# Small desktop six-axis robot arm for teaching

**Who needs it and why**
- Technical colleges and training rooms teach robot programming on a bench. They need an arm with real joints and a useful load.
- Dealers install and repair it. They must be able to change any motor or belt with hand tools.

**Targets**
- 150 arms a year.
- Reach: 629 mm from the base axis to the face of the tool flange.
- Payload: 2 kg (20 N) at the flange, at full reach.
- Every joint turns at 35°/s or faster with the payload.
- It returns to a taught point within 0.5 mm.
- Base swing at least 300° in all, forearm roll at least ±140°, wrist pitch at least ±90°.
- When power fails or the stop is pressed, the arm and its load stay up.
- One person can lift it: 15 kg at most.
- The base takes no more than 380 x 210 mm of bench, without plugs and cables.

**What it connects to**
- A bench top, by M8 bolts. Their positions are free.
- Our existing control box: 24 V, 200 W at peak, with six stepper drivers of up to 3 A a phase. After a stop, the drivers keep their power for another 0.2 s.
- The box's cables, which end in GX16 plugs: six with 8 pins for the motors and one with 9 pins for signals.

**Surroundings**
- Dry indoor rooms.

**How we make things**
- We are a small machine shop with two fitters.
- We don't buy moulds or dies for a product of this volume.

# The design

**Two kilograms at full stretch**

The worst load case is the arm stretched level with 20 N at the flange. I divide the reach into a 64.2 mm shoulder offset, a 305 mm upper arm, a 222.6 mm forearm and a 37.2 mm hand. The payload alone then asks 20 N x 0.565 m = 11.3 N m of the shoulder. I estimate 14.2 N m more for the arm's own weight, 25.5 N m in all, and another 3 N m to reach speed in 0.3 s. The elbow carries 20 x 0.260 = 5.2 N m of payload and about 7.1 N m in total.

A 42 mm stepper of 0.44 N m on a 50:1 gearbox gives 22 N m before losses, so it can't hold the shoulder. A 57 mm stepper of 1.2 N m on 50:1 can: 30 N m rated and 50 peak. The 42 mm unit suits the elbow, at 10.5 N m rated and 17 peak.

That leaves the shoulder 1.5 N m of margin, which decides where the other motors go. The elbow's unit weighs 0.83 kg. At the elbow itself, instead of 77.5 mm up the arm, it would add 0.83 x 9.81 x 0.2275 = 1.9 N m and take the shoulder past its rating. So it sits low and drives the elbow by a belt.

The links are milled 6061-T6. The upper arm is a 12 mm plate, 60 mm wide. At the window for the elbow's drive, with the screw holes beside it, the full 25.5 N m gives about 5 MPa. Steel would be nearly three times as heavy for strength I don't need. The forearm is set back beside the arm plate, so that it lies over the base axis and the load doesn't hang out to one side.

**A low base**

A motor and gearbox in line under the base spindle would be 79 mm long, where the belt drive takes 30 mm. That would lift the shoulder by about 50 mm and cost about 18 mm of reach at table level. I stand the motor behind the turret instead. A 10:1 gearbox and a 15 to 60 tooth belt make 40:1 and 13 N m rated. The belt pulls 13 / 0.0477 = 272 N, against about 330 N that I estimate its teeth bear.

The spindle turns in two 32009 tapered bearings, their cones' back faces 55.5 mm apart. The shoulder has two 30206. In both joints a picked shim sets the preload, so the fitters tighten screws fully and don't judge a nut by feel. A hardened 5 mm pin in an arc groove stops base and shoulder 2° past their ranges.

**The elbow belt pulls past the end of its shaft**

The elbow belt has 24 teeth at each end. At 10.5 N m it pulls 10.5 / 0.0191 = 550 N, in a plane 27 mm from the gearbox's face, while the shaft is only 21.5 mm long. Left overhung, that is 14.9 N m on an 8 mm shaft, nearly 300 MPa before the keyway is counted. A steel pinion therefore holds a 6000 ball bearing in the belt's plane, on the stub of a stay that reaches over it. The stay takes about nine tenths of the pull, and its slots tension the belt.

**Roll and pitch through one hollow shaft**

The wrist motor could sit at the wrist. Moving about 0.34 kg there from 82 mm behind the elbow would add 1.0 N m to elbow and shoulder, well over half the shoulder's margin, before the gearbox that it would need there. I leave it behind the elbow, where it balances part of the forearm. Its 8 mm lead screw passes through a hollow roll shaft, 25.4 mm outside and 19 inside.

The screw moves a carrier on two rods, and the carrier is clamped to a belt round a 16-tooth wrist pulley. One turn of the wrist is 80 mm of belt and ten turns of the screw, which gives 2 N m rated. The carrier meets the end walls of its room at 108°, just past the 104° range.

The roll shaft turns in two needle bearings in the elbow block. A 28 mm stepper under the block drives it by belt, 38.4:1 in all. A 35 mm stepper with a 19.2:1 gearbox carries the flange directly.

**Keeping the arm up**

Power-off brakes sit on the rear shafts of the shoulder and elbow motors. They hold 1 x 50 = 50 N m and 0.3 x 50 = 15 N m at the joints, twice the load. After a stop, the steps halt and the brakes drop at once, and the control box keeps the drivers alive for 0.2 s while they close. When the power fails, the motors go slack too, and the arm sinks slightly in the 15 ms or so that the brakes need.

**Making 150 a year**

Milling and turning suit the structure. The shoulder and elbow spindles and the wrist housing are 7075-T6. The roll shaft and idler post are case-hardened and ground, because needles run on them. Covers and connector box are printed from PA12 powder: they need odd ducts and little strength, and we buy no moulds. Sheet parts are laser-cut. Motors, gearboxes, bearings, steel-cord belts and most pulleys are bought.

**Looms outside**

The gearbox shaft fills the shoulder's bore, and the lead screw turns in the roll shaft's, so the wiring can't run inside. Two 11 mm looms leave the connector box, rest in saddles and loop freely past the joints. A duct on the upper arm holds one of them, and a duct on the forearm holds its lead to the wrist. Each axis has one home sensor.

**Assembly and repair**

The base spindle goes in first, then turret, base motor and belt, and the base plate closes them in. Upper arm, shoulder drive, elbow, forearm and wrist follow, mostly built up on the bench. The shoulder's gearbox goes in without its motor, so that a straight driver reaches the mount's screws. Covers and box come last. For repair, the base belt or base motor means unbolting the arm from the bench, and the roll belt means taking off its guard and the forearm. Both need only hand tools.

**Check against the brief**

- Volume: no moulds or dies are needed. Whether the shop and its two fitters manage 150 a year, about three a week, isn't shown; the hours for machining and assembly have to be worked out.
- Reach: 64.2 + 305 + 222.6 + 37.2 = 629 mm. Met. The tool flange is 9.9 mm thick for this, as a 9 mm one would fall 0.9 mm short.
- Payload: 28.5 of 30 N m in the shoulder and 7.6 of 10.5 in the elbow, without the three brakes and the second elbow belt that I ask for below. The weights are estimates, to be confirmed on the scales with those parts on. If they use up the shoulder's 1.5 N m of margin, it must take 0.6 s to reach speed instead of 0.3, which frees 3 / 2 = 1.5 N m. The load's centre may lie about 60 mm ahead of the flange at most, where the pitch axis comes to its 2 N m and the shoulder loses 20 x 0.06 = 1.2 N m of its margin. Whether the tool gearbox's bearings carry a load so far out is to be tested.
- Speed: the slowest joint, the shoulder, is set for 40°/s, with its motor at 333 rpm. Torque at that speed is to be tested.
- Return within 0.5 mm: to be tested. One full step of the base motor moves the flange 0.49 mm at full reach, so microstepping and gearbox play decide it. In the base gearbox alone, 11 arc minutes of play would use up the 0.5 mm, so we must agree its play with the supplier before we order.
- Base swing 340° and pitch ±104°: met.
- Roll: ±165°. Met. The controller stops the elbow at 33° down, because further down the forearm's cover would meet the upper arm past 125° of roll. That costs some room near the base.
- Staying up: shoulder and elbow hold. Roll, pitch and tool axis have no brake, so a load can sink as the wrist turns. Missed in part. Those three motors need power-off brakes too; whether one fits behind the tool motor has to be worked out. The model that follows has neither these brakes nor the second elbow belt and the hood over the roll hub that I ask for below, and can't be released without them.
- Mass: I carry 12.3 kg without the three new brakes and the second elbow belt. My estimate link by link is 3.3 + 3.9 + 3.0 + 1.0 + 1.8 + 0.5 = 13.5 kg. Either meets 15 kg and leaves about 1.5 kg or more for those; to be weighed.
- Bench space: 341 x 184 mm over the sockets. Met, though the looms trail outside it.
- M8 bolts, sockets and phase currents (2.8 A at most): met. The 200 W peak is to be tested.
- Dealer repair: met. We supply spare tool motors with the hole for the flange's set screw already drilled in their shafts.
- Dry rooms: met with greased bearings and no seals. It mustn't go anywhere wet.

Some weak spots remain. At its motor's full rating the roll belt pulls 126 N, against about 120 N that its teeth bear; the payload at the flange asks only 33 N. At peak torque the elbow and pitch belts pass their limits too, with 890 N against about 660 and 204 N against about 190. The roll driver is therefore set to 85% of its motor's current and the pitch driver to 90%, which keeps these two belts to 118 and 184 N at peak. The base belt peaks at 14.5 / 0.0477 = 304 N. All three lie within a tenth of limits that I only estimate, so the belt maker must confirm the tooth strengths before release, or the currents must come down. The roll belt would be open to fingers, so a guard covers it below the roll hub. This is bent from 1 mm sheet steel, as only 2.5 mm is free between the belt's pinion and the turning forearm. Gaps of up to about 7 mm stay beside the roll hub, where a small fingertip could still touch the belt. Round the top of the hub the belt still lies bare, in the 22 mm between forearm and elbow block, and could draw a fingertip against the guard's edge. A hood of the same sheet must cover it there. The elbow's brake holds through a belt, so a broken belt drops the forearm. A second 15 mm belt beside the first must share the peak and hold the load's 7.1 / 0.0191 = 372 N alone; pinion, stay, elbow shaft and covers must reach about 17 mm further out to make room for it. The carrier's bushes work near their rating: 146 of 167 N each at 2 N m, which gives (167 / 146)³ x 50 = 75 km of travel. Whether that covers the arm's years of use is still to be worked out. The lead to the tool motor has only about 7 mm to spare at full pitch, so its loop must be reset if it catches or pulls taut on the first arm.

design.py (build123d, millimetres) builds the pieces and their assembly, and ends with product, the parts list, where each made piece names the folder of its shop programs. Its other words: bodies: what moves as one, the first standing still; joins: how the copies of a body hold; joints: a tree, each at 0 in the pose drawn; couples: gears, screws, belts and cables; cables: drawn only; order: each copy with the way it comes from, and how far; show: about six seconds of the product at work; stands: false if it is held, hung or bolted down; mounted: what a wall, door or bench holds; bends: pressed aside as the other moves; yearly: how many are made in a year; spec: the ratings, loads, sizes and flows of such a product; drives: what moves each axis; tools: tool points with their payload. Part 1 of 4:

FILE: design.py
import math
from typing import NamedTuple

from build123d import *


# ---------------------------------------------------------------- axes and pose
SHOULDER_X, SHOULDER_Z = -64.2, 169.8
UPPER_ARM, FOREARM, HAND = 305, 222.6, 37.2
LEAN, DROOP = 2.5, 13  # upper arm back from upright, forearm down from square to it
SWING, BACK, FORWARD, UP, DOWN, ROLL, PITCH, TWIST = 170, 42, 90, 89, 33, 165, 104, 148

# ---------------------------------------------------------------- screws, keys, belts
THREAD_PITCH = {2: 0.4, 2.5: 0.45, 3: 0.5, 4: 0.7, 5: 0.8, 6: 1}
TAP_DRILL = {2: 1.6, 2.5: 2.05, 3: 2.5, 4: 3.3, 5: 4.2, 6: 5}
CLEARANCE = {2.5: 2.9, 3: 3.4, 4: 4.5, 5: 5.5, 6: 6.6}
COUNTERBORE = {3: 6, 4: 8, 5: 9.5, 6: 11}
CAP_HEAD = {2: 3.8, 2.5: 4.5, 3: 5.5, 4: 7, 5: 8.5, 6: 10}
BUTTON_HEAD = {2.5: (4.7, 1.4), 3: (5.7, 1.65), 4: (7.6, 2.2)}
HEX_KEY = {2: 1, 2.5: 1.5, 3: 2, 4: 2.5, 5: 3, 6: 4}
SUNK_HEAD = 2.24  # ISO 10642 head, in diameters
LEAD_IN = 0.5
# On diameters: a bearing's seat is PRESS under it (N7), its journal SNUG over it (m5); a made pilot has SLIP of clearance.
# The cone that sets a tapered bearing slides on a journal SNUG under it (g6). Bought pilots and shafts (h7) go into H7 holes of their own size.
PRESS, SNUG, SLIP = 0.03, 0.02, 0.04
CUP_PRESS = 0.04  # drawn cups in aluminium (R6)
PRINTED_PLAY = 0.3  # miniature bearings are bonded in, with SLIP of play in metal and this much in nylon
SHIM = 0.5  # DIN 988 rings behind each sliding cone, picked to preload it by 0.03 once the screws are tight on the spindle's end
SMALL_SHAFT, ELBOW_SHAFT_D = 8, 12
STOP_PIN, STOP_OUT, STOP_WAY, OVERRUN = (5, 12), 3.5, (6, 3), 2  # a hardened pin in an arc groove stops base and shoulder 2 degrees past their range
STOP_HOLE = STOP_PIN[0] - SNUG  # reamed under size for a press fit


class Key(NamedTuple):
    width: float
    proud: float
    length: float
    shaft: float

    @property
    def floor(self):
        return self.shaft / 2 + self.proud - self.width

    @property
    def way(self):
        """The keyway's depth in the hub, from the axis."""
        return self.shaft / 2 + self.proud + 0.2


# DIN 6885 A; the small gearboxes come with their 3 mm keys
GEARBOX_KEY, SHOULDER_KEY, ELBOW_KEY, WRIST_KEY = Key(3, 1.2, 14, SMALL_SHAFT), Key(5, 2, 20, 14), Key(4, 1.5, 22, ELBOW_SHAFT_D), Key(2, 0.8, 14, SMALL_SHAFT)


class Belt(NamedTuple):
    pitch: float
    line: float  # pitch line above the pulley's tips
    tooth: float
    back: float
    width: float
    groove: tuple  # of its pulleys: root radius, depth, flank angle, tip radius

    @property
    def face(self):
        return self.width + 1

    def tips(self, teeth):
        return round(teeth * self.pitch / math.pi / 2 - self.line, 2)


# ISO 13050 H5M and ISO 17396 T5; the T5 groove's root is round, below the belt's tooth
HTD5, T5 = Belt(5, 0.57, 2, 1.8, 15, (1.55, 2.2, 6, 0.5)), Belt(5, 0.43, 1.2, 1, 10, (1.05, 1.85, 20, 0.6))
WIDE_T5 = T5._replace(width=12)


class Taper(NamedTuple):
    bore: float
    outside: float
    width: float
    cup: float


BASE_BEARING, SHOULDER_BEARING = Taper(45, 75, 20, 15.5), Taper(30, 62, 17.25, 14)  # 32009, 30206
ELBOW_BEARING, WRIST_BEARING = Taper(25, 47, 15, 11.5), Taper(17, 40, 13.25, 11)  # 32005, 30203
BASE_JOURNAL, SHOULDER_JOURNAL, WRIST_JOURNAL = (bearing.bore + SNUG for bearing in (BASE_BEARING, SHOULDER_BEARING, WRIST_BEARING))
BASE_SLIDE, SHOULDER_SLIDE, ELBOW_SLIDE = (bearing.bore - SNUG for bearing in (BASE_BEARING, SHOULDER_BEARING, ELBOW_BEARING))
BASE_SHIM, SHOULDER_SHIM, ELBOW_SHIM = 55, 42, 35  # outside diameters
ELBOW_THRUST, INCH_THRUST = (35, 52, 4), (25.4, 39.7, 3.6)  # AXK3552, NTA1625 with their washers
ROLL_NEEDLE, IDLER_NEEDLE = (25.4, 31.75, 25.4), (16, 22, 12)  # B1616, HK1612
SMALL_BEARING, STAY_BEARING, LINEAR_BEARING = (8, 16, 5), (10, 26, 8), (5, 10, 15)  # 688, 6000, LM5UU


class Motor(NamedTuple):
    frame: float
    length: float
    bells: tuple  # front, rear
    socket: tuple  # its lead's plug: the side (degrees from x), and 1 or -1 if it is angled along z, 0 if straight
    gearbox: tuple = (0, 0, 0, 0)  # diameter, length, square flange, front cap
    pilot: tuple = (22, 2)
    shaft: tuple = (8, 21.5)
    key: Key = None  # without one the shaft has a flat
    screws: tuple = (4, 35, 6)  # thread, circle, depth
    tail: float = 0
    brake: tuple = ()  # diameter, length, encoder housing under it
    ears: tuple = ()  # hole square, thickness, radius of the flutes behind them, pilot and its height
    seams: tuple = ()  # between the gearbox's stages, from its face
    pin: tuple = ()  # diameter and depth of a hole in the shaft's flat, drilled through the tool flange for its set screw's dog


MOTOR_1 = Motor(42, 39, (8, 9), (0, 1), (42, 40, 7, 7), (25, 2), key=GEARBOX_KEY, tail=9)
MOTOR_2 = Motor(57, 63, (9, 14), (180, 1), (60, 63, 8, 11), (38, 2), (SHOULDER_KEY.shaft, 38), SHOULDER_KEY, (4, 48, 11), brake=(54, 23, 6), ears=(47.14, 5, 4.8, 38.1, 1.6))
MOTOR_3 = Motor(42, 46, (8, 9), (180, -1), (42, 52, 6, 7), (25, 2), key=GEARBOX_KEY, brake=(39, 24, 5))
MOTOR_4 = Motor(28, 51, (7, 8), (0, -1), (28, 42, 4, 6), (16, 1.5), (6, 20), screws=(3, 23, 6), seams=(6, 12, 18, 24, 30))
MOTOR_5 = Motor(42, 48, (8, 9), (270, -1), shaft=(8, 222), screws=(3, 31 * math.sqrt(2), 5.5))
MOTOR_6 = Motor(35, 34, (7, 8), (270, 0), (32, 29, 13, 5), (12, 0.5), (6, 10.5), screws=(3, 28 * math.sqrt(2), 7), seams=(5,), pin=(2.5, 2))
RATIO_1, RATIO_2, RATIO_3, RATIO_4, RATIO_6 = 10, 50, 50, 13.73, 19.2
MOTOR_SHAFT, SUN, SHAFT_FLAT, RUNNING = 5, 8, 0.5, 0.05
SCREW_LEAD, PLUG, ANGLED_PLUG, TIE_BOLT = 8, (12, 6, 3), (7, 12, 8), 0.52  # tie bolts lie on the diagonals, this share of the frame from the axis
ADAPTER_SCREWS, ADAPTER_THREAD = (54, 4, 30), 9  # circle, count, start; they hold gearbox 2's motor flange


class Switch(NamedTuple):
    length: float
    height: float
    thick: float
    holes: list
    screw: float
    hump: tuple  # the crown of the free lever, from the body's middle
    press: float  # by its peg or cam, at the end of the axis's travel
    spades: bool = True  # terminals at its end, or else solder tags under it


V15 = Switch(28, 16, 10.3, [(-11.1, 5.15), (11.1, -5.15)], 3, (12, 20), 4.5)  # trips within 4 and has 1.6 more to go
SS5 = Switch(19.8, 10.2, 6.4, [(-4.75, -2.2), (4.75, -2.2)], 2, (7, 18), 3.5, False)  # trips at about 3 and has 1.2 more to go
SPADES, SPADE, SPADE_PLUG = (-4, 1), (8, 0.8, 4.8), (11, 9, 7.5)
PEG, PEG_OUT, PEG_5_OUT = 10, 6, 5  # M3 set screws that stand proud, turned in or out until the switch trips

# ---------------------------------------------------------------- base (about axis 1)
BASE_R, PLATE_T, TAIL_T, DECK_Z = 77, 19, 8, 31
WAIST_X, WAIST_Y, WAIST_R, DECK_END = 135, 57, 200, 168
EAR_X, EAR_Y, EAR_R, NOOK_R = 161, 68, 4, 5.5
BOX_X0, BOX_X1, BOX_Y, BOX_R = 172, 256, 92, 8
TURRET_R, TURRET_TOP, TURRET_COVE = 48, 85, 10
TABLE_HOLE, TABLE_CIRCLE, TABLE_ANGLES = 8.5, 138, (92, 133, 227, 268)  # for M8 bolts
DECK_SCREWS = [(58, 55), (58, -55), (113, 50), (113, -50)]
NOSE_SCREW, BASE_DOWELS, DOWEL = [(-66, 0)], [(28, 62), (28, -62)], (5, 12)
DOWEL_SLOT, DOWEL_SLOT_DEPTH = 1, 7  # between its centres; the second dowel stands in a slot that points at the first
MOTOR_1_X, TENSION = 134, 3
BELT_ROOM_R, PINION_ROOM_R, BELT_ROOM_TOP, BELT_1_Z = 52, 17, 26, 17
PLATE_WINDOW = [(0, 0, 56), (128, 0, 30)]
TEETH_1, PINION_1 = 60, 15
LOWER_CONE_Z, BASE_BORE, SWITCH_1_X, STOP_1_R = 30, 68, 46, 42
SPINDLE_FLANGE, SPINDLE_BORE, PULLEY_PILOT, PULLEY_CIRCLE, PULLEY_WINDOWS = 54, 16, 22, 35, (20, 64, 8)
PLATE_1_X, PLATE_1_Y, PLATE_1_T = (106, 158), 41, 7
PLATE_1_SCREWS = [(x, y) for x in (118, 146) for y in (-33, 33)]
SADDLE_X, SADDLE_Y, SADDLE_FOOT, SADDLE_SCREW, LOOM_Z, LOOM, TIE = 90, 40, (22, 35, 3.5), 13.5, 52, 11, (4.8, 1.2)
BOX_ROWS = [(TAIL_T, BOX_Y), (32, 91), (58, 85), (82, 71)]  # height, half width
BOX_TOP, BOX_WALL, LID_T = BOX_ROWS[-1][0], 3, 2.5
BOX_HOLE, BOX_HOLE_Y, BOX_HOLE_Z = 32, 52, 59
LID_SCREWS = [(x, y) for x in (BOX_X0 + 6, BOX_X1 - 6) for y in (-64, 0, 64)]
BOX_SCREWS = [(x, y) for x in (BOX_X0 + 8, BOX_X1 - 8) for y in (-84, 84)]
SOCKET, MOTOR_SOCKETS, SIGNAL_SOCKET = 16, [(y, z) for y in (-50, 50) for z in (30, 56)] + [(-24, 43), (24, 43)], [(0, 30)]  # GX16
BOARD, BOARD_CORNER, BOARD_X, BOARD_Z, BOARD_HOLES = (44, 96, 1.6), 2, 203, 14, [(x, y) for x in (-18, 18) for y in (-44, 44)]
SENSOR_PLUGS, BRAKE_PLUGS, SIGNAL_PLUG, PLUG_TOP = [(-15, y) for y in range(-33, 25, 11)], [(-15, 33), (-1, 33)], (15, 0), 7  # JST XH

# ---------------------------------------------------------------- turret (about axis 1)
PLATFORM_Z, PLATFORM_TOP, PLATFORM_R, PLATFORM_FRONT, PLATFORM_SIDE = 86, 99, 49, -59.5, 43
PLATFORM_MID = (PLATFORM_Z + PLATFORM_TOP) / 2
PLATFORM_CIRCLE, PLATFORM_PILOT, PEG_1_R = 30, 4, 52
HOUSING_Y0, HOUSING_Y1, HOUSING_R, TOE_X, HEEL_X = -PLATFORM_R, -11, 39, -82, 0
HOUSING_MID = (HOUSING_Y0 + HOUSING_Y1) / 2
FOOT_SCREWS = [(x, HOUSING_MID) for x in (-48, -30, -12)]
TOE_SCREWS, TOE_SEAT = [(HOUSING_MID + y, PLATFORM_MID) for y in (-12.5, 12.5)], -72
CLIP_SCREW, CLIP_HOLE = [(-60, 116)], [(-4, PLATFORM_MID - 2)]  # each takes a cable clip if one is wanted
SHOULDER_BORE, INNER_CONE_Y, STOP_2_R = 56, -12.5, 35
MOUNT_D, MOUNT_SQUARE, MOUNT_DISC_Y, MOUNT_FACE_Y, MOUNT_CIRCLE = 77, 60, -5, 5, 70
MOUNT_RECESS, MOUNT_RECESS_Y, MOUNT_SPIGOT = 58.5, -6, 2
SUPPORT_T, SUPPORT_R, SUPPORT_HEEL, SLIT, CLAMP_Z, CLAMP_SEAT = 10, 40, 14, 3, 34.5, 10
SUPPORT_SCREWS = [(x, PLATFORM_MID) for x in (-52, -28, -4)]
LOOM_CLIP, LOOM_CLIP_SIZE = (-42, 127), (10, 1.5, 12)  # width, thickness, screw under the loom; it takes the far loom's pull off the plugs

# ---------------------------------------------------------------- upper arm (about axis 2)
ARM_IN, ARM_OUT, ARM_HALF, ARM_DISC = -50, -62, 30, 38
BOSS_D, BOSS_Y, BOSS_CIRCLE, BOSS_BORE, BOSS_BORE_Y = 54, -72, 40, 21, -36
RING_D, RING_T, RING_CIRCLE = 42, 5, 22.5
PEG_2_Y, PEG_2_Z = -53, -8
MOTOR_3_Z, PLATE_3_T, PLATE_3_HALF, PLATE_3_SLOT = 77.5, 5, 26, 18
PLATE_3_SCREWS = [(x, MOTOR_3_Z + z) for x in (-25.5, 25.5) for z in (-13, 13)]
TEETH_3, BELT_3_Y, HUB_WINDOW = 24, -72, 22
PINION_3_HUB, PINION_3_ROOM, STAY_BEARING_Y = 18, (20, -67), -71
STAY_HALF, STAY_CHEEK, STAY_POST, STAY_FOOT, STAY_SHOULDER = 14, (-87, -81), (23, 33), (73, 8), (14, -79.5)
STAY_SCREWS = [(x, MOTOR_3_Z + z) for x in (-7, 7) for z in (43, 62)]
COVER_Z, COVER_JOINT, COVER_EDGE, COVER_PAIR = 75.5, 191, 26, 3.7
SPACER_Y, COVER_Y, COVER_ROUND, SPOT_FACE, SPACER_ROOM = -88, -92, 3, 1, 23
COVER_HOLE, COVER_SPOT = 3.6, 6.4  # ISO 273 coarse for M3, and as much play round the head
DUCT_X, DUCT_Z0, DUCT_Z1, DUCT_WALL, DUCT_HOLE = 43, 68, 310, 1.8, [(34.5, 76)]
COVER_SCREWS = [(x, z) for x in (-COVER_EDGE, COVER_EDGE) for z in (COVER_Z, 131, COVER_JOINT - COVER_PAIR, COVER_JOINT + COVER_PAIR, 251, UPPER_ARM)]
COVER_SCREWS += [(x, z) for x in (-COVER_PAIR, COVER_PAIR) for z in (COVER_Z - COVER_EDGE, UPPER_ARM + COVER_EDGE)]
SWITCH_3_FLOOR, SWITCH_3_LEAD = -54.5, [(10, -54)]  # the elbow's home switch lies in the arm, under the belt, clear of all that rolls
SWITCH_3_ROOM = [(-1, -18, 4), (-1, -54, 4), (15, -54, 4), (15, -31, 4), (2, -18, 4)]  # from the elbow

# ---------------------------------------------------------------- elbow (about axis 3; the forearm lies along -x)
ELBOW_D, CUP_Y, CUP_CIRCLE = 60, -32, 52.5
RACE_Y, THRUST_Y, ARM_BORE, RACE_RECESS = -39.5, -35.5, 42, 2
SPINDLE_Y, ELBOW_PILOT, RETAINER, RETAINER_CIRCLE, CAM_DWELL = -25, (22, 2), (32, 4), 18.5, 30
ELBOW_CONE_Y = RACE_Y - ELBOW_BEARING.width
SHAFT_Y0, SHAFT_HEAD, SHAFT_KEYS = -87, (16, 2), (-74.5, -38)
BLOCK_X0, BLOCK_X1, BLOCK_HALF, BLOCK_BOTTOM, BLOCK_BEVEL, BLOCK_FLANGE = -26, 30, 20, -31, 7, 58
FLANGE_SCREWS = [(-6.5, 24.2), (6.5, 24.2)]
SENSOR_4, SENSOR_4_AT, SENSOR_4_SCREWS = (33, 30, 16), (13.5, -4), [(9, 7), (0, -15)]
BRACKET_T, BRACKET_R, BRACKET_HALF, BRACKET_TOP, BRACKET_BOTTOM, BRACKET_END = 3, 2, 17.5, -35, -74, 16
BRACKET_SCREWS = [(x, y) for x in (-13, 7) for y in (-10, 10)]
MOTOR_4_Z, BELT_4_X, TEETH_4, PINION_4 = -55.6, -38, 28, 10
TENSION_4, GEARBOX_4_ANGLES = 1.5, (180, 90, 270)  # the gearbox slides in slots to tension the roll belt, on a screw below and one at each side
GUARD_4_X, GUARD_4_Z, GUARD_4_T, GUARD_4_HOLE = (-47.25, -28.5), (-68, -22), 1, 55  # its front lies midway between pinion and forearm; the hole clears the draw screw's head
GUARD_4_LUG, GUARD_4_SCREWS = (-4, -34), [(-21, -27), (-9, -27)]

# ---------------------------------------------------------------- forearm (about axis 3)
ROLL_D, ROLL_BORE, ROLL_X0, ROLL_X1, ROLL_FLAT = 25.4, 19, -67, 52, 0.7
HUB_X1, HUB_TEETH_X, HUB_NECK, HUB_SET_X = BLOCK_X0 - INCH_THRUST[2], -44, 38, -37
MOUNT_5_X0, MOUNT_5_X1, MOUNT_5_D, MOUNT_5_SET_X, MOUNT_5_SEAT = BLOCK_X1 + INCH_THRUST[2], 58, 52, 46, 52
VANE_R, VANE_WIDTH, VANE_T, VANE_SCREWS = (20.3, 35.5), 14, 1.5, [(23.2, -3.5), (23.2, 3.5)]  # mild steel, 2.1 from the roll sensor's face
FORE_X0, FORE_X1, FORE_HALF, FORE_WIDE, FORE_NARROW, FORE_BLEND = -164, -48, 25, -35, -22, (-100, -65, 25)
FORE_SET_X = (-54, -62)
ROOM_X0, ROOM_X1, ROOM_HALF, ROOM_FLOOR, ROOM_R, NUT_ROOM = -158, -72, 19, -20, 5.5, 23
RODS, ROD_LENGTH, ROD_SET_X = [(-13, 10), (-13, -10)], 100, -161
CARRIER_X, CARRIER_LENGTH, CARRIER_BODY, CARRIER_ARM, CLAMP_LENGTH, CLAMP_T = (ROOM_X0 + ROOM_X1) / 2, 36, (-19, 16, 16), (46.5, -2), 20, 3
CARRIER_STOP, LEVER_WAY = (38, 12.5, 12), (6, -15)  # a land at each end meets the room's wall at 108 degrees of pitch; the switch's lever passes in a groove
CLAMP_CHANNEL, BELT_SQUEEZE, GRIP_TEETH, GRIP_GROOVE, PEG_5_X = 16.6, 0.2, 4, (2.5, 1.4), -7
NUT, NUT_FLANGE, NUT_CIRCLE = (10.2, 15), (22, 3.5), 16  # T8 flange nut
TEETH_5, BELT_5_Y, IDLER_X, CLAMP_SCREW = 16, 37, 155 - FOREARM, 6.75
TENSION_Y, TENSION_X1, TENSION_LENGTH, TENSION_SCREW, POST_HEAD = 17, -55, 18, (4, 14), (20, 1.7)
DRAW_SCREW, POST_FILLET = [(21, 10)], 0.5
CHEEK_Y0, CHEEK_Y1, CHEEK_X1, CHEEK_SLOT = -45, -26, -103, (-155, 10.5)
CHEEK_SCREWS = [(x, z) for x in (-111, -131, -151) for z in (-17, 17)]
TIE_HOLE, CHEEK_TIE, FORE_TIE = 3.2, [(-121, 21)], [(-58, 19)]
SWITCH_5_X, SWITCH_5_THREAD, SWITCH_5_SLOT = -133, 13, (-152, -96)
SIDE_Y, SIDE_SPACER_Y, SIDE_COVER_Y = FORE_HALF + 3, 47, 50
SIDE_SEAT, SIDE_LIP = 4.7, 1  # depth of the 688 bearing in the side cover, and the lip behind it, which stays clear of the wrist pulley
NOSE_R, NOSE_ROOM, NOSE_SCREW_R, NECK_X, SIDE_CORNER = 20, 14.5, 17.3, (-150, -160), 8
SIDE_SCREWS = [(x, z) for x in (-59, -101, -143) for z in (-22, 22)]
SIDE_DUCT_X, SIDE_DUCT_TOP, SIDE_DUCT_MOUTH, GUARD = (-148, -58), 40, -82, (-70, -55, 12, 36)

# ---------------------------------------------------------------- wrist (about axis 5; the tool points along -x)
WRIST_X0, WRIST_X1, WRIST_Y0, WRIST_Y1, WRIST_HALF, WRIST_WALL, WRIST_POCKET = -14.4, 14, -25, 21.5, 22, 5, 35.6
JOURNAL_Y, STUB_Y = -44, 59
CAP_D, CAP_Y, CAP_CIRCLE, CAP_TURN, CAP_BOSS, CAP_SEAT = 43, -55, 32, -6, INCH_THRUST[0] - SLIP, -49
CHEEK_BORE, CHEEK_RELIEF = 26, 35
SENSOR_6_X, SENSOR_6_EARS, SENSOR_6_TIP = -3, [(-5, -9.5), (-5, 9.5)], -24.5
SENSOR_6_SLOT = (22.6, 27.6)
FLAG_R, FLAG_ROOT, FLAG_WIDTH, FLAG_VANE, FLAG_T, FLAG_SCREW_R, FLAG_ANGLE = 24, 16, 7, 7.5, 0.5, 19, 6 - TWIST + 90
TOOL_D, TOOL_FLATS, TOOL_T, TOOL_HUB, TOOL_HOLES = 44, 35, 9.9, (16, 10.9), (-17.5, -12, 12, 17.5)

X, Y, Z = Vector(1, 0, 0), Vector(0, 1, 0), Vector(0, 0, 1)
ABOVE, BELOW = (Align.CENTER, Align.CENTER, Align.MIN), (Align.CENTER, Align.CENTER, Align.MAX)


# ================================================================ places
def at(point, way, across=None):
    """A place whose z axis points the given way."""
    return Location(Plane(origin=point, z_dir=way, x_dir=across or (Y if abs(way.X) > 0.9 else X)))


def on_x(x, points, way=1):
    return [at((x, y, z), X * way) for y, z in points]


def on_y(y, points, way=1):
    return [at((x, y, z), Y * way) for x, z in points]


def on_z(z, points, way=1):
    return [at((x, y, z), Z * way) for x, y in points]


def polar(radius, angle, centre=(0, 0)):
    return centre[0] + radius * math.cos(math.radians(angle)), centre[1] + radius * math.sin(math.radians(angle))


def ring(diameter, count, start=0, centre=(0, 0)):
    return [polar(diameter / 2, start + k * 360 / count, centre) for k in range(count)]


def side(y):
    """The sketch plane (x, z) at y; it extrudes toward -y."""
    return Plane.XZ.offset(-y)


CENTRE, SHOULDER, ELBOW, WRIST = [(0, 0)], (SHOULDER_X, SHOULDER_Z), (0, UPPER_ARM), (-FOREARM, 0)
IN_TURRET = Pos(SHOULDER_X, 0, SHOULDER_Z)
IN_ARM = IN_TURRET * Rot(0, LEAN, 0)
IN_CUP = IN_ARM * Pos(0, 0, UPPER_ARM)
IN_ELBOW = IN_CUP * Rot(0, -DROOP, 0)
IN_WRIST = IN_ELBOW * Pos(-FOREARM, 0, 0)

TABLE_HOLES = [polar(TABLE_CIRCLE / 2, angle) for angle in TABLE_ANGLES]
SADDLES = [(SADDLE_X, SADDLE_Y), (SADDLE_X, -SADDLE_Y)]
SADDLE_SCREWS = [(x, y + step) for x, y in SADDLES for step in (-SADDLE_SCREW, SADDLE_SCREW)]
BOARD_SCREWS = [(BOARD_X + x, y) for x, y in BOARD_HOLES]
PLATFORM_SCREWS, PLATFORM_DOWEL = ring(PLATFORM_CIRCLE, 3, 60), [(PLATFORM_CIRCLE / 2, 0)]
MOUNT_SCREWS = ring(MOUNT_CIRCLE, 4, 45, SHOULDER)
CUP_SCREWS = ring(CUP_CIRCLE, 4, 45)
BLOCK_SCREWS = [polar(24, angle) for angle in (240, 270, 300)]
NOSE_SCREWS = [(x, z) for x in (-177, -209) for z in (-NOSE_SCREW_R, NOSE_SCREW_R)] + [polar(NOSE_SCREW_R, angle, WRIST) for angle in (160, 200)]
TENSION_SCREWS = [(IDLER_X + TENSION_SCREW[0], way * TENSION_SCREW[1]) for way in (-1, 1)]
CLAMP_SCREWS = [(x, BELT_5_Y + y) for x in (-5, 5) for y in (-CLAMP_SCREW, CLAMP_SCREW)]
BELT_5_IN, BELT_5_LAND, BELT_5_OUT = IDLER_NEEDLE[1] / 2, T5.tips(TEETH_5), T5.tips(TEETH_5) + T5.back
GRIP_GROOVES = [(k - (GRIP_TEETH - 1) / 2) * T5.pitch for k in range(GRIP_TEETH)]
IDLER_Y = BELT_5_Y - IDLER_NEEDLE[2] / 2
POST_Y0, POST_Y1 = IDLER_Y - 0.3, IDLER_Y + IDLER_NEEDLE[2] + 0.3
TOOL_SET_X, GEARBOX_6_X = -HAND + TOOL_T / 2, WRIST_X0 + WRIST_WALL + MOTOR_6.gearbox[2] - MOTOR_6.gearbox[1]
GEARBOX_4_SCREWS = [polar(MOTOR_4.screws[1] / 2, angle) for angle in GEARBOX_4_ANGLES]
MOTOR_2_SCREWS = ring(MOTOR_2.ears[0] * math.sqrt(2), 4, 45)
LOOM_CLIP_SCREW = [(LOOM_CLIP[0], LOOM_CLIP[1] - LOOM_CLIP_SIZE[2])]
STOP_1, STOP_2 = [(-STOP_1_R, 0)], [(0, STOP_2_R)]

# At one end of each axis's travel a peg or cam presses a lever, the vane covers the roll sensor, or the flag enters the tool sensor's fork.
# Pegs and cam ride up their levers from the hinged end.
PEG_1 = [polar(PEG_1_R, SWING - math.degrees(math.asin(V15.hump[0] / PEG_1_R)))]
PEG_2_X = math.sqrt(ARM_DISC**2 - PEG_2_Z**2)
CAM_CROWN = RETAINER[0] / 2 + 0.5
CAM_R, CAM_ANGLE = CAM_CROWN + SS5.press, UP - 90
ON_VANE = at((MOUNT_5_X0, 0, 0), -X, Vector(0, *polar(1, ROLL + math.degrees(math.atan2(SENSOR_4_AT[1], BLOCK_HALF + SENSOR_4[2] / 2)))))
SWITCH_1 = at((SWITCH_1_X + V15.thick / 2, 0, PLATFORM_Z - PEG_OUT + V15.press - V15.hump[1]), -X, -Y)
SWITCH_2 = IN_TURRET * Rot(0, BACK, 0) * at((PEG_2_X + PEG_OUT - SS5.press + SS5.hump[1], HOUSING_Y0 - SS5.thick / 2, PEG_2_Z + SS5.hump[0]), Y, -Z)
SWITCH_3 = at((SS5.hump[0], SWITCH_3_FLOOR - SS5.thick / 2, UPPER_ARM - CAM_CROWN - SS5.hump[1]), Y, -X)
SWITCH_5 = at((SWITCH_5_X, LEVER_WAY[1] - PEG_5_OUT + V15.press - V15.hump[1], (CHEEK_SLOT[1] - V15.thick) / 2), -Z, -X)


def switch_holes(place, face, switch=V15):
    """The two holes of a switch, where they meet its upper (1) or lower (-1) face."""
    return [place * Pos(x, y, face * switch.thick / 2) for x, y in switch.holes]


def turned_over(places):
    return [place * Rot(180, 0, 0) for place in places]


SWITCH_3_HOLES = [(place.position.X, place.position.Z) for place in switch_holes(SWITCH_3, 1, SS5)]
SWITCH_5_HOLES = [(place.position.X, place.position.Y) for place in switch_holes(SWITCH_5, 1)]


# ================================================================ features
def wrapped(*circles):
    """An outline drawn anticlockwise round circles (x, y, r): r 0 is a corner, a negative r a hollow."""
    spans = []
    for (x0, y0, r0), (x1, y1, r1) in zip(circles, circles[1:] + circles[:1]):
        run = Vector(x1 - x0, y1 - y0)
        lean, way = (r0 - r1) / run.length, run.normalized()
        out = way * lean + Vector(way.Y, -way.X) * math.sqrt(max(1 - lean**2, 0))
        spans.append((Vector(x0, y0) + out * r0, Vector(x1, y1) + out * r1, Vector(-out.Y, out.X)))
    edges = []
    for (start, end, way), (following, _, _) in zip(spans, spans[1:] + spans[:1]):
        if (end - start).length > 1e-6:
            edges.append(Edge.make_line(start, end))
        if (following - end).length > 1e-6:
            edges.append(Edge.make_tangent_arc(end, way, following))
    return Face(Wire(edges))


def both_sides(*circles):
    """The circles of an outline's lower half, followed by their mirror images."""
    return *circles, *[(x, -y, r) for x, y, r in reversed(circles) if y]


def bevelled(section):
    """The corners of a turned section (radius, station, chamfer), with the chamfers cut."""
    points = []
    for before, corner, after in zip(section[-1:] + section[:-1], section, section[1:] + section[:1]):
        if len(corner) == 2:
            points.append(corner)
            continue
        for other in (before, after):
            step = corner[2] / math.dist(corner[:2], other[:2])
            points.append((corner[0] + (other[0] - corner[0]) * step, corner[1] + (other[1] - corner[1]) * step))
    return points


def turn(section, axis=Axis.Z, mode=Mode.ADD):
    """Revolves a section about the x, y or z axis."""
    out = Y if axis.direction.X else X
    revolve(Face(Wire.make_polygon([out * r + axis.direction * s for r, s in bevelled(section)])), axis, mode=mode)


def tube(bore, outside, start, end, edge=0.0):
    corners = [(bore / 2, start), (outside / 2, start), (outside / 2, end), (bore / 2, end)]
    return [(r, s, edge) if edge and r else (r, s) for r, s in corners]


def sink(places, *steps):
    """Holes from each place down its z axis; steps are the (diameter, depth) corners of the hole's wall."""
    section = [(0, 0, 0), *[(d / 2, 0, -depth) for d, depth in steps], (0, 0, -steps[-1][1])]
    tool = Solid.revolve(Face(Wire.make_polygon(section)), 360, Axis.Z)
    with Locations(*places):
        add(tool, mode=Mode.SUBTRACT)


def drill(places, diameter, depth):
    sink(places, (diameter, 0), (diameter, depth))


def seat(places, diameter, depth):
    """A bored or reamed seat with its lead-in."""
    sink(places, (diameter + 2 * LEAD_IN, 0), (diameter, LEAD_IN), (diameter, depth))


def dowel_hole(places, size=DOWEL[0], depth=DOWEL[1] / 2):
    """Reamed for a dowel; the drill goes a little further."""
    sink(places, (size + 2 * LEAD_IN, 0), (size, LEAD_IN), (size, depth), (size - 0.2, depth), (size - 0.2, depth + 1))


def stop_arc(radius, start, end):
    """The start and sweep of a groove's middle line, for a pin that travels between two angles and OVERRUN further."""
    more = OVERRUN - math.degrees((STOP_WAY[0] - STOP_PIN[0]) / 2 / radius)
    return radius, start - more, end - start + 2 * more


def stop_groove(plane, radius, start, sweep):
    with BuildSketch(plane) as groove:
        SlotArc(Edge.make_three_point_arc(*[polar(radius, start + share * sweep) for share in (0, 0.5, 1)]), STOP_WAY[0])
    extrude(groove.sketch, -STOP_WAY[1], mode=Mode.SUBTRACT)


def tap(places, size, depth):
    """A blind thread; the tap drill goes three pitches further. A through thread is a plain hole of its size."""
    sink(places, (size, 0), (size, depth), (TAP_DRILL[size], depth), (TAP_DRILL[size], depth + 3 * THREAD_PITCH[size]))


def countersink(places, size, depth):
    head, hole = SUNK_HEAD * size, CLEARANCE[size]
    sink(places, (head, 0), (hole, (head - hole) / 2), (hole, depth))


def counterbore(places, size, head_depth, depth, hole=None):
    hole = hole or CLEARANCE[size]
    sink(places, (COUNTERBORE[size], 0), (COUNTERBORE[size], head_depth), (hole, head_depth), (hole, depth))


def block(x0, x1, y0, y1, z0, z1, mode=Mode.ADD):
    with Locations((x0, y0, z0)):
        Box(x1 - x0, y1 - y0, z1 - z0, align=Align.MIN, mode=mode)


def keyseat(place, key):
    """The place is on the shaft's axis, z toward the key and x along it."""
    with BuildSketch(Plane(place).offset(key.floor)) as slot:
        SlotOverall(key.length, key.width)
    extrude(slot.sketch, key.width, mode=Mode.SUBTRACT)


def toothed(belt, teeth):
    """The outline of a timing pulley, with a tooth on x."""
    root, depth, flank, corner = belt.groove
    tips = belt.tips(teeth)
    with BuildSketch() as outline:
        Circle(tips)
        with PolarLocations(tips - depth + root, teeth, 180 / teeth):
            add(wrapped((0, 0, root), (depth, 0, root + depth * math.sin(math.radians(flank)))), mode=Mode.SUBTRACT)
        fillet([v for v in outline.vertices() if math.hypot(v.X, v.Y) > tips - 0.01 and abs(v.Y) > 0.01], corner)
    return outline.sketch


def grooves(plane, belt, teeth, length):
    """Cuts a timing pulley's teeth in its blank."""
    outline = toothed(belt, teeth)
    with BuildSketch(plane) as spaces:
        Circle(belt.tips(teeth) + 1)
        add(outline, mode=Mode.SUBTRACT)
    extrude(spaces.sketch, length, mode=Mode.SUBTRACT)


# ================================================================ base
WAIST = [(0, 0, BASE_R), (WAIST_X, -WAIST_Y - WAIST_R, -WAIST_R)]
EAR = [(EAR_X - NOOK_R, -WAIST_Y - NOOK_R, -NOOK_R), (EAR_X + EAR_R, EAR_R - EAR_Y, EAR_R)]
TAIL = [(BOX_X0 - NOOK_R, -EAR_Y - NOOK_R, -NOOK_R), (BOX_X0 + BOX_R, BOX_R - BOX_Y, BOX_R), (BOX_X1 - BOX_R, BOX_R - BOX_Y, BOX_R)]
BELT_ROOM = [(0, 0, BELT_ROOM_R), (MOTOR_1_X + TENSION, 0, PINION_ROOM_R)]
UPPER_CONE_Z = PLATFORM_Z - SHIM
UPPER_CUP_Z, LOWER_CUP_Z = UPPER_CONE_Z - BASE_BEARING.width, LOWER_CONE_Z + BASE_BEARING.width
PULLEY_Z0, PULLEY_Z1 = BELT_1_Z - HTD5.face / 2, BELT_1_Z + HTD5.face / 2
SPINDLE_TOP = PLATFORM_Z + PLATFORM_PILOT
STOP_1_ARC = stop_arc(STOP_1_R, 180 - SWING, 180 + SWING)
MOTOR_1_Z = DECK_Z + PLATE_1_T


def make_base_plate():
    with BuildPart() as plate:
        extrude(wrapped(*both_sides(*WAIST, *EAR, *TAIL)), TAIL_T, dir=Z)
        extrude(wrapped(*both_sides(*WAIST, *EAR, (BOX_X0, -EAR_Y, 0))), PLATE_T, dir=Z)
        extrude(wrapped(*PLATE_WINDOW), PLATE_T, dir=Z, mode=Mode.SUBTRACT)
        drill(on_z(PLATE_T, TABLE_HOLES), TABLE_HOLE, PLATE_T)
        seat(on_z(PLATE_T, BASE_DOWELS[:1]), DOWEL[0], PLATE_T)
        with BuildSketch(Plane.XY.offset(PLATE_T)):
            with Locations(BASE_DOWELS[1]):
                SlotCenterToCenter(DOWEL_SLOT, DOWEL[0], rotation=90)
        extrude(amount=-DOWEL_SLOT_DEPTH, mode=Mode.SUBTRACT)
        chamfer(plate.edges(Select.LAST).group_by(Axis.Z)[-1], LEAD_IN)
        countersink(on_z(0, DECK_SCREWS + NOSE_SCREW, -1), 5, PLATE_T)
        countersink(on_z(0, BOX_SCREWS, -1), 4, TAIL_T)
        drill(on_z(TAIL_T, BOARD_SCREWS), 3, TAIL_T)
    return plate.part


def make_turret_housing():
    deck, corner = DECK_Z - PLATE_T, 10
    with BuildPart() as housing:
        extrude(Pos(0, 0, PLATE_T) * wrapped(*both_sides(*WAIST, (DECK_END - corner, corner - WAIST_Y, corner))), deck, dir=Z)
        turn(tube(0, 2 * TURRET_R, DECK_Z, TURRET_TOP))
        fillet([e for e in housing.edges().filter_by(GeomType.CIRCLE) if abs(e.radius - TURRET_R) < 0.01 and e.arc_center.Z < TURRET_TOP - 1], TURRET_COVE)
        extrude(Pos(0, 0, PLATE_T) * wrapped(*BELT_ROOM), BELT_ROOM_TOP - PLATE_T, dir=Z, mode=Mode.SUBTRACT)
        with BuildSketch(Plane.XY.offset(BELT_ROOM_TOP)):
            with Locations((MOTOR_1_X, 0)):
                SlotCenterToCenter(2 * TENSION, 2 * PINION_ROOM_R - 2)
        extrude(amount=deck, mode=Mode.SUBTRACT)
        drill(on_z(TURRET_TOP, CENTRE), BASE_BORE, TURRET_TOP)
        seat(on_z(TURRET_TOP, CENTRE), BASE_BEARING.outside - PRESS, TURRET_TOP - UPPER_CUP_Z)
        seat(on_z(BELT_ROOM_TOP, CENTRE, -1), BASE_BEARING.outside - PRESS, LOWER_CUP_Z - BELT_ROOM_TOP)
        block(SWITCH_1_X, TURRET_R, -TURRET_R, TURRET_R, SWITCH_1.position.Z - V15.height / 2 - 2, TURRET_TOP, Mode.SUBTRACT)
        tap(turned_over(switch_holes(SWITCH_1, 1)), 3, 7)
        stop_groove(Plane.XY.offset(TURRET_TOP), *STOP_1_ARC)
        drill(on_z(DECK_Z, TABLE_HOLES), TABLE_HOLE, deck)
        drill(on_z(DECK_Z, DECK_SCREWS), 5, deck)
        tap(on_z(PLATE_T, NOSE_SCREW, -1), 5, 7.5)
        dowel_hole(on_z(PLATE_T, BASE_DOWELS, -1))
        drill(on_z(DECK_Z, PLATE_1_SCREWS), 4, deck)
        drill(on_z(DECK_Z, SADDLE_SCREWS), 3, deck)
    return housing.part


BASE_SPINDLE = [(SPINDLE_BORE / 2, PULLEY_Z1 - 4), ((PULLEY_PILOT - SLIP) / 2, PULLEY_Z1 - 4, LEAD_IN), ((PULLEY_PILOT - SLIP) / 2, PULLEY_Z1), (SPINDLE_FLANGE / 2, PULLEY_Z1, LEAD_IN),
                (SPINDLE_FLANGE / 2, LOWER_CONE_Z, LEAD_IN), (BASE_JOURNAL / 2, LOWER_CONE_Z), (BASE_JOURNAL / 2, LOWER_CUP_Z), (BASE_SLIDE / 2, LOWER_CUP_Z + 1),
                (BASE_SLIDE / 2, SPINDLE_TOP, 1), (SPINDLE_BORE / 2, SPINDLE_TOP)]


def make_base_spindle():
    with BuildPart() as spindle:
        turn(BASE_SPINDLE)
        tap(on_z(SPINDLE_TOP, PLATFORM_SCREWS), 6, 13)
        dowel_hole(on_z(SPINDLE_TOP, PLATFORM_DOWEL))
        tap(on_z(PULLEY_Z1, ring(PULLEY_CIRCLE, 4), -1), 5, 11)
    return spindle.part


def make_base_pulley():
    window, circle, count = PULLEY_WINDOWS
    with BuildPart() as pulley:
        turn(tube(0, 2 * HTD5.tips(TEETH_1) + 1, PULLEY_Z0, PULLEY_Z1))
        grooves(Plane.XY.offset(PULLEY_Z0), HTD5, TEETH_1, HTD5.face)
        seat(on_z(PULLEY_Z1, CENTRE), PULLEY_PILOT, HTD5.face)
        drill(on_z(PULLEY_Z1, ring(circle, count, 180 / count)), window, HTD5.face)
        countersink(on_z(PULLEY_Z0, ring(PULLEY_CIRCLE, 4), -1), 5, HTD5.face)
    return pulley.part


def make_motor_1_plate():
    x0, x1 = PLATE_1_X
    with BuildPart() as plate:
        with BuildSketch():
            with Locations(((x0 + x1) / 2 - MOTOR_1_X, 0)):
                RectangleRounded(x1 - x0, 2 * PLATE_1_Y, 4)
            with Locations(*[(x - MOTOR_1_X, y) for x, y in PLATE_1_SCREWS]):
                SlotCenterToCenter(2 * TENSION, CLEARANCE[4], mode=Mode.SUBTRACT)
        extrude(amount=PLATE_1_T)
        seat(on_z(PLATE_1_T, CENTRE), MOTOR_1.pilot[0], PLATE_1_T)
        countersink(on_z(0, ring(MOTOR_1.screws[1], 4), -1), 4, PLATE_1_T)
    return plate.part


def tie_loop(margin):
    """The way of a cable tie round the loom and under the saddle's bridge."""
    height = LOOM_Z - DECK_Z
    return Plane.YZ * wrapped((0, height, LOOM / 2 + margin), (0, height - 6, 3.5 + margin))


def make_saddle():
    length, width, foot = SADDLE_FOOT
    height = LOOM_Z - DECK_Z
    with BuildPart() as saddle:
        with BuildSketch():
            RectangleRounded(length, width, 2)
        extrude(amount=foot)
        with BuildSketch(Plane.YZ):
            Polygon((-10, foot), (10, foot), (7, height - 2), (-7, height - 2), align=None)
        extrude(amount=length / 2 - 3, both=True)
        extrude(tie_loop(TIE[1] + 0.6) - tie_loop(0), TIE[0] / 2 + 0.3, both=True, mode=Mode.SUBTRACT)
        drill(on_x(length, [(0, height)]), LOOM + 0.4, 2 * length)
        drill(on_z(foot, [(0, -SADDLE_SCREW), (0, SADDLE_SCREW)]), CLEARANCE[3], foot)
    return saddle.part


def box_section(z, half, inset):
    length = BOX_X1 - BOX_X0
    with BuildSketch(Plane(origin=(length / 2, 0, z - TAIL_T))) as section:
        RectangleRounded(length - 2 * inset, 2 * (half - inset), BOX_R - inset)
    return section.sketch


def in_box(points):
    return [(x - BOX_X0, y) for x, y in points]


def make_connector_box():
    height, length = BOX_TOP - TAIL_T, BOX_X1 - BOX_X0
    with BuildPart() as box:
        loft([box_section(z, half, 0) for z, half in BOX_ROWS])
        loft([box_section(z, half, BOX_WALL) for z, half in BOX_ROWS], mode=Mode.SUBTRACT)
        with Locations(*on_z(height, in_box(LID_SCREWS))):
            Cylinder(4.8, 7, align=BELOW)
        with Locations(*on_z(0, in_box(BOX_SCREWS))):
            Cylinder(6.5, 12, align=ABOVE)
        drill(on_z(height, in_box(LID_SCREWS)), 4, 7)
        drill(on_z(0, in_box(BOX_SCREWS), -1), 5, 9.5)
        drill(on_x(0, [(y, BOX_HOLE_Z - TAIL_T) for y in (-BOX_HOLE_Y, BOX_HOLE_Y)], -1), BOX_HOLE, BOX_WALL + 1)
        drill(on_x(length, [(y, z - TAIL_T) for y, z in MOTOR_SOCKETS + SIGNAL_SOCKET]), SOCKET + 0.4, BOX_WALL + 1)
    return box.part


def make_box_lid():
    with BuildPart() as lid:
        extrude(box_section(TAIL_T, BOX_ROWS[-1][1], 0), LID_T)
        fillet(lid.edges().group_by(Axis.Z)[-1], 2)
        drill(on_z(LID_T, in_box(LID_SCREWS)), CLEARANCE[3], LID_T)
    return lid.part


def make_junction_board():
    with BuildPart() as board:
        with BuildSketch():
            RectangleRounded(*BOARD[:2], BOARD_CORNER)
        extrude(amount=BOARD[2])
        drill(on_z(BOARD[2], BOARD_HOLES), 3.2, BOARD[2])
    return board.part


# ================================================================ turret
def make_platform():
    thick = PLATFORM_TOP - PLATFORM_Z
    with BuildPart() as platform:
        extrude(Pos(0, 0, PLATFORM_Z) * wrapped((PLATFORM_FRONT, -PLATFORM_R, 0), (0, 0, PLATFORM_R), (PLATFORM_FRONT, PLATFORM_R, 0)), thick, dir=Z)
        block(PLATFORM_FRONT, PLATFORM_R, PLATFORM_SIDE, PLATFORM_R, PLATFORM_Z, PLATFORM_TOP, Mode.SUBTRACT)
        seat(on_z(PLATFORM_Z, CENTRE, -1), BASE_BEARING.bore, PLATFORM_PILOT)
        countersink(on_z(PLATFORM_TOP, PLATFORM_SCREWS), 6, thick)
        seat(on_z(PLATFORM_Z + PLATFORM_PILOT, PLATFORM_DOWEL, -1), DOWEL[0], thick)
        countersink(on_z(PLATFORM_Z, FOOT_SCREWS, -1), 6, thick)
        tap(on_x(PLATFORM_FRONT, TOE_SCREWS, -1), 5, 14)
        tap(on_y(PLATFORM_SIDE, SUPPORT_SCREWS), 5, 12)
        tap(on_z(PLATFORM_Z, PEG_1, -1), 3, 7)
        tap(on_y(-PLATFORM_R, CLIP_HOLE, -1), 3, 7)
        dowel_hole(on_z(PLATFORM_Z, STOP_1, -1), STOP_HOLE, STOP_PIN[1] - STOP_OUT)
    return platform.part


OUTER_CUP_Y, INNER_CUP_Y = ARM_IN + SHOULDER_BEARING.width, INNER_CONE_Y - SHOULDER_BEARING.width
STOP_2_PLANE, STOP_2_ARC = Plane(at((SHOULDER_X, HOUSING_Y0, SHOULDER_Z), -Y)), stop_arc(STOP_2_R, 90 - BACK, 90 + FORWARD)


def make_shoulder_housing():
    thick = HOUSING_Y1 - HOUSING_Y0
    outline = wrapped((*SHOULDER, HOUSING_R), (TOE_X, PLATFORM_Z, 0), (PLATFORM_FRONT, PLATFORM_Z, 0), (PLATFORM_FRONT, PLATFORM_TOP, 0), (HEEL_X, PLATFORM_TOP, 0))
    with BuildPart() as housing:
        extrude(side(HOUSING_Y1) * outline, thick, dir=-Y)
        drill(on_y(HOUSING_Y1, [SHOULDER]), SHOULDER_BORE, thick)
        seat(on_y(HOUSING_Y1, [SHOULDER]), SHOULDER_BEARING.outside - PRESS, HOUSING_Y1 - INNER_CUP_Y)
        seat(on_y(HOUSING_Y0, [SHOULDER], -1), SHOULDER_BEARING.outside - PRESS, OUTER_CUP_Y - HOUSING_Y0)
        stop_groove(STOP_2_PLANE, *STOP_2_ARC)
        tap(on_y(HOUSING_Y1, MOUNT_SCREWS), 4, 10.5)
        tap(on_y(HOUSING_Y1, CLIP_SCREW), 3, 7)
        tap(turned_over(switch_holes(SWITCH_2, 1, SS5)), SS5.screw, 5)
        tap(on_z(PLATFORM_TOP, FOOT_SCREWS, -1), 6, 14)
        counterbore(on_x(TOE_SEAT - 15, TOE_SCREWS, -1), 5, 15, PLATFORM_FRONT - TOE_SEAT + 15)
    return housing.part


SPIGOT_D = SHOULDER_BEARING.outside - PRESS - SLIP
MOTOR_2_MOUNT = [(MOUNT_RECESS / 2, HOUSING_Y1 - MOUNT_SPIGOT), (SPIGOT_D / 2, HOUSING_Y1 - MOUNT_SPIGOT, LEAD_IN), (SPIGOT_D / 2, HOUSING_Y1),
                 (MOUNT_D / 2, HOUSING_Y1, LEAD_IN), (MOUNT_D / 2, MOUNT_FACE_Y), (MOTOR_2.pilot[0] / 2, MOUNT_FACE_Y, LEAD_IN),
                 (MOTOR_2.pilot[0] / 2, MOUNT_RECESS_Y), (MOUNT_RECESS / 2, MOUNT_RECESS_Y)]


def make_motor_2_mount():
    with BuildPart() as mount:
        turn(MOTOR_2_MOUNT, Axis.Y)
        with BuildSketch(side(MOUNT_FACE_Y)):
            Circle(MOUNT_D)
            Rectangle(MOUNT_SQUARE, MOUNT_SQUARE, mode=Mode.SUBTRACT)
        extrude(amount=MOUNT_FACE_Y - MOUNT_DISC_Y, mode=Mode.SUBTRACT)
        drill(on_y(MOUNT_FACE_Y, ring(MOUNT_CIRCLE, 4, 45)), CLEARANCE[4], MOUNT_FACE_Y - HOUSING_Y1)
        countersink(on_y(MOUNT_RECESS_Y, ring(MOTOR_2.screws[1], 4), -1), 4, MOUNT_FACE_Y - MOUNT_RECESS_Y)
    return mount.part


SUPPORT_Y = PLATFORM_SIDE + SUPPORT_T
SUPPORT_CLAMP = [(PLATFORM_SIDE + SUPPORT_T / 2, SHOULDER_Z + CLAMP_Z)]

def make_motor_2_support():
    outline = wrapped((*SHOULDER, SUPPORT_R), (TOE_X, PLATFORM_Z, 0), (SUPPORT_HEEL, PLATFORM_Z, 0), (SUPPORT_HEEL, PLATFORM_TOP, 0))
    with BuildPart() as support:
        extrude(side(SUPPORT_Y) * outline, SUPPORT_T, dir=-Y)
        seat(on_y(PLATFORM_SIDE, [SHOULDER], -1), MOTOR_2.gearbox[0], SUPPORT_T)
        block(SHOULDER_X - SLIT / 2, SHOULDER_X + SLIT / 2, PLATFORM_SIDE, SUPPORT_Y, SHOULDER_Z, SHOULDER_Z + SUPPORT_R, Mode.SUBTRACT)
        drill(on_y(SUPPORT_Y, MOUNT_SCREWS), CLEARANCE[4], SUPPORT_T)
        countersink(on_y(SUPPORT_Y, SUPPORT_SCREWS), 5, SUPPORT_T)
        drill(on_y(SUPPORT_Y, LOOM_CLIP_SCREW), 4, SUPPORT_T)
        with BuildSketch(Plane.YZ.offset(SHOULDER_X - CLAMP_SEAT)):
            with Locations(*SUPPORT_CLAMP):
                SlotCenterPoint((0, CLAMP_SEAT / 2), (0, 0), COUNTERBORE[3])
        extrude(amount=-SUPPORT_R, mode=Mode.SUBTRACT)
        drill(on_x(SHOULDER_X - CLAMP_SEAT, SUPPORT_CLAMP, -1), CLEARANCE[3], CLAMP_SEAT)
        tap(on_x(SHOULDER_X + SLIT / 2, SUPPORT_CLAMP, -1), 3, 9.5)
    return support.part


# ================================================================ upper arm
SPINDLE_END = INNER_CONE_Y + SHIM
SHOULDER_SPINDLE = [(BOSS_BORE / 2, BOSS_Y, LEAD_IN), (BOSS_D / 2, BOSS_Y, LEAD_IN), (BOSS_D / 2, ARM_OUT), (SHOULDER_JOURNAL / 2, ARM_OUT), (SHOULDER_JOURNAL / 2, OUTER_CUP_Y),
                    (SHOULDER_SLIDE / 2, OUTER_CUP_Y + 1), (SHOULDER_SLIDE / 2, SPINDLE_END, LEAD_IN), (MOTOR_2.shaft[0] / 2, SPINDLE_END, LEAD_IN),
                    (MOTOR_2.shaft[0] / 2, BOSS_BORE_Y), (BOSS_BORE / 2, BOSS_BORE_Y)]


def make_shoulder_spindle():
    width = SHOULDER_KEY.width
    with BuildPart() as spindle:
        turn(SHOULDER_SPINDLE, Axis.Y)
        block(-width / 2, width / 2, BOSS_BORE_Y, SPINDLE_END, 0, SHOULDER_KEY.way, Mode.SUBTRACT)
        countersink(on_y(BOSS_Y, ring(BOSS_CIRCLE, 8), -1), 4, ARM_OUT - BOSS_Y)
        tap(on_y(SPINDLE_END, ring(RING_CIRCLE, 4, 45)), 3, 8)
    return spindle.part


TENSION_RING = tube(MOTOR_2.shaft[0] + 1, RING_D, 0, RING_T, 0.3)


def make_tension_ring():
    with BuildPart() as tension:
        turn(TENSION_RING, Axis.Y)
        with BuildSketch(side(RING_T)):
            with Locations((0, SHOULDER_KEY.way - 2)):
                RectangleRounded(SHOULDER_KEY.width + 1.5, 5.5, 1.6)
        extrude(amount=RING_T, mode=Mode.SUBTRACT)
        countersink(on_y(RING_T, ring(RING_CIRCLE, 4, 45)), 3, RING_T)
    return tension.part


def make_upper_arm():
    thick, nook = ARM_IN - ARM_OUT, 3.5
    neck = math.sqrt((ARM_DISC + nook) ** 2 - (ARM_HALF + nook) ** 2)
    outline = wrapped((0, 0, ARM_DISC), (ARM_HALF + nook, neck, -nook), (*ELBOW, ARM_HALF), (-ARM_HALF - nook, neck, -nook))
    with BuildPart() as arm:
        extrude(side(ARM_IN) * outline, thick, dir=-Y)
        seat(on_y(ARM_OUT, CENTRE, -1), SHOULDER_JOURNAL + SLIP, thick)
        drill(on_y(ARM_IN, ring(BOSS_CIRCLE, 8)), 4, thick)
        with BuildSketch(side(ARM_IN)):
            with Locations((0, MOTOR_3_Z)):
                SlotCenterToCenter(2 * TENSION, HUB_WINDOW, rotation=90)
        extrude(amount=thick, mode=Mode.SUBTRACT)
        drill(on_y(ARM_IN, PLATE_3_SCREWS), 4, thick)
        drill(on_y(ARM_IN, [ELBOW]), ARM_BORE, thick)
        seat(on_y(ARM_IN, [ELBOW]), ELBOW_BEARING.outside + SLIP, RACE_RECESS)
        countersink(on_y(ARM_OUT, [(x, UPPER_ARM + z) for x, z in CUP_SCREWS], -1), 3, thick)
        drill(on_y(ARM_IN, COVER_SCREWS), 3, thick)
        extrude(side(SWITCH_3_FLOOR) * Pos(*ELBOW) * wrapped(*SWITCH_3_ROOM), thick, dir=-Y, mode=Mode.SUBTRACT)
        drill(on_y(ARM_IN, SWITCH_3_HOLES), SS5.screw, thick)
        drill(on_y(ARM_IN, [(x, UPPER_ARM + z) for x, z in SWITCH_3_LEAD]), CLEARANCE[6], thick)
        tap(on_y(ARM_OUT, STAY_SCREWS, -1), 4, 8.3)
        dowel_hole(on_y(ARM_IN, STOP_2), STOP_HOLE, STOP_PIN[1] - STOP_OUT)
        tap(on_x(ARM_DISC, [(PEG_2_Y, PEG_2_Z)]), 3, 7.5)
    return arm.part


def make_motor_3_plate():
    with BuildPart() as plate:
        with BuildSketch():
            RectangleRounded(2 * ARM_HALF, 2 * PLATE_3_HALF, 2)
            with Locations(*[(x, 0) for x, _ in PLATE_3_SCREWS[::2]]):
                SlotCenterToCenter(2 * PLATE_3_SLOT, CLEARANCE[4], rotation=90, mode=Mode.SUBTRACT)
        extrude(amount=PLATE_3_T)
        seat(on_z(PLATE_3_T, CENTRE), MOTOR_3.pilot[0], PLATE_3_T)
        countersink(on_z(0, ring(MOTOR_3.screws[1], 4), -1), 4, PLATE_3_T)
    return plate.part


# The elbow belt runs beyond the gearbox's shaft. A ball bearing in the pinion, on the stay's stub, takes nine tenths of its pull
COLLAR_3_Y = ARM_IN + PLATE_3_T - MOTOR_3.pilot[1] - 1
TEETH_3_Y = (BELT_3_Y - HTD5.face / 2, BELT_3_Y + HTD5.face / 2)
STAY_BORE = STAY_BEARING[1] - SNUG / 2  # M7, as this ring turns under the load
STAY_STUB = STAY_BEARING[0] - SNUG  # f7, a sliding fit, as this ring stands under the load
PINION_3 = [(SMALL_SHAFT / 2, PINION_3_ROOM[1]), (PINION_3_ROOM[0] / 2, PINION_3_ROOM[1]), (PINION_3_ROOM[0] / 2, STAY_BEARING_Y), (STAY_BORE / 2, STAY_BEARING_Y),
            (STAY_BORE / 2, TEETH_3_Y[0], LEAD_IN), (HTD5.tips(TEETH_3), TEETH_3_Y[0]), (HTD5.tips(TEETH_3), TEETH_3_Y[1]), (PINION_3_HUB / 2, TEETH_3_Y[1]),
            (PINION_3_HUB / 2, COLLAR_3_Y, LEAD_IN), (SMALL_SHAFT / 2, COLLAR_3_Y, 0.3)]


def make_pinion_3():
    with BuildPart() as pinion:
        turn(PINION_3, Axis.Y)
        grooves(side(TEETH_3_Y[1]), HTD5, TEETH_3, HTD5.face)
        block(-GEARBOX_KEY.width / 2, GEARBOX_KEY.width / 2, PINION_3_ROOM[1], COLLAR_3_Y, 0, GEARBOX_KEY.way, Mode.SUBTRACT)
    return pinion.part


def make_pinion_stay():
    """Stands between the belt's runs and reaches over the pinion; it is drawn back in its slots to tension the belt."""
    (outer, inner), (end, foot), corner = STAY_CHEEK, STAY_FOOT, 3
    outline = wrapped((0, 0, STAY_HALF), (STAY_HALF - corner, end - corner, corner), (corner - STAY_HALF, end - corner, corner))
    with BuildPart() as stay:
        extrude(side(ARM_OUT) * outline, ARM_OUT - outer, dir=-Y)
        block(-STAY_HALF, STAY_HALF, inner, ARM_OUT, -STAY_HALF, STAY_POST[0], Mode.SUBTRACT)
        block(-STAY_HALF, STAY_HALF, outer, ARM_OUT - foot, STAY_POST[1], end, Mode.SUBTRACT)
        turn([(0, inner), (STAY_SHOULDER[0] / 2, inner), (STAY_SHOULDER[0] / 2, STAY_SHOULDER[1]), (STAY_STUB / 2, STAY_SHOULDER[1]),
              (STAY_STUB / 2, STAY_BEARING_Y - LEAD_IN, LEAD_IN), (0, STAY_BEARING_Y - LEAD_IN)], Axis.Y)
        with BuildSketch(side(ARM_OUT)):
            with Locations(*[(x, z - MOTOR_3_Z) for x, z in STAY_SCREWS]):
                SlotCenterToCenter(2 * TENSION, CLEARANCE[4], rotation=90)
        extrude(amount=foot, mode=Mode.SUBTRACT)
    return stay.part
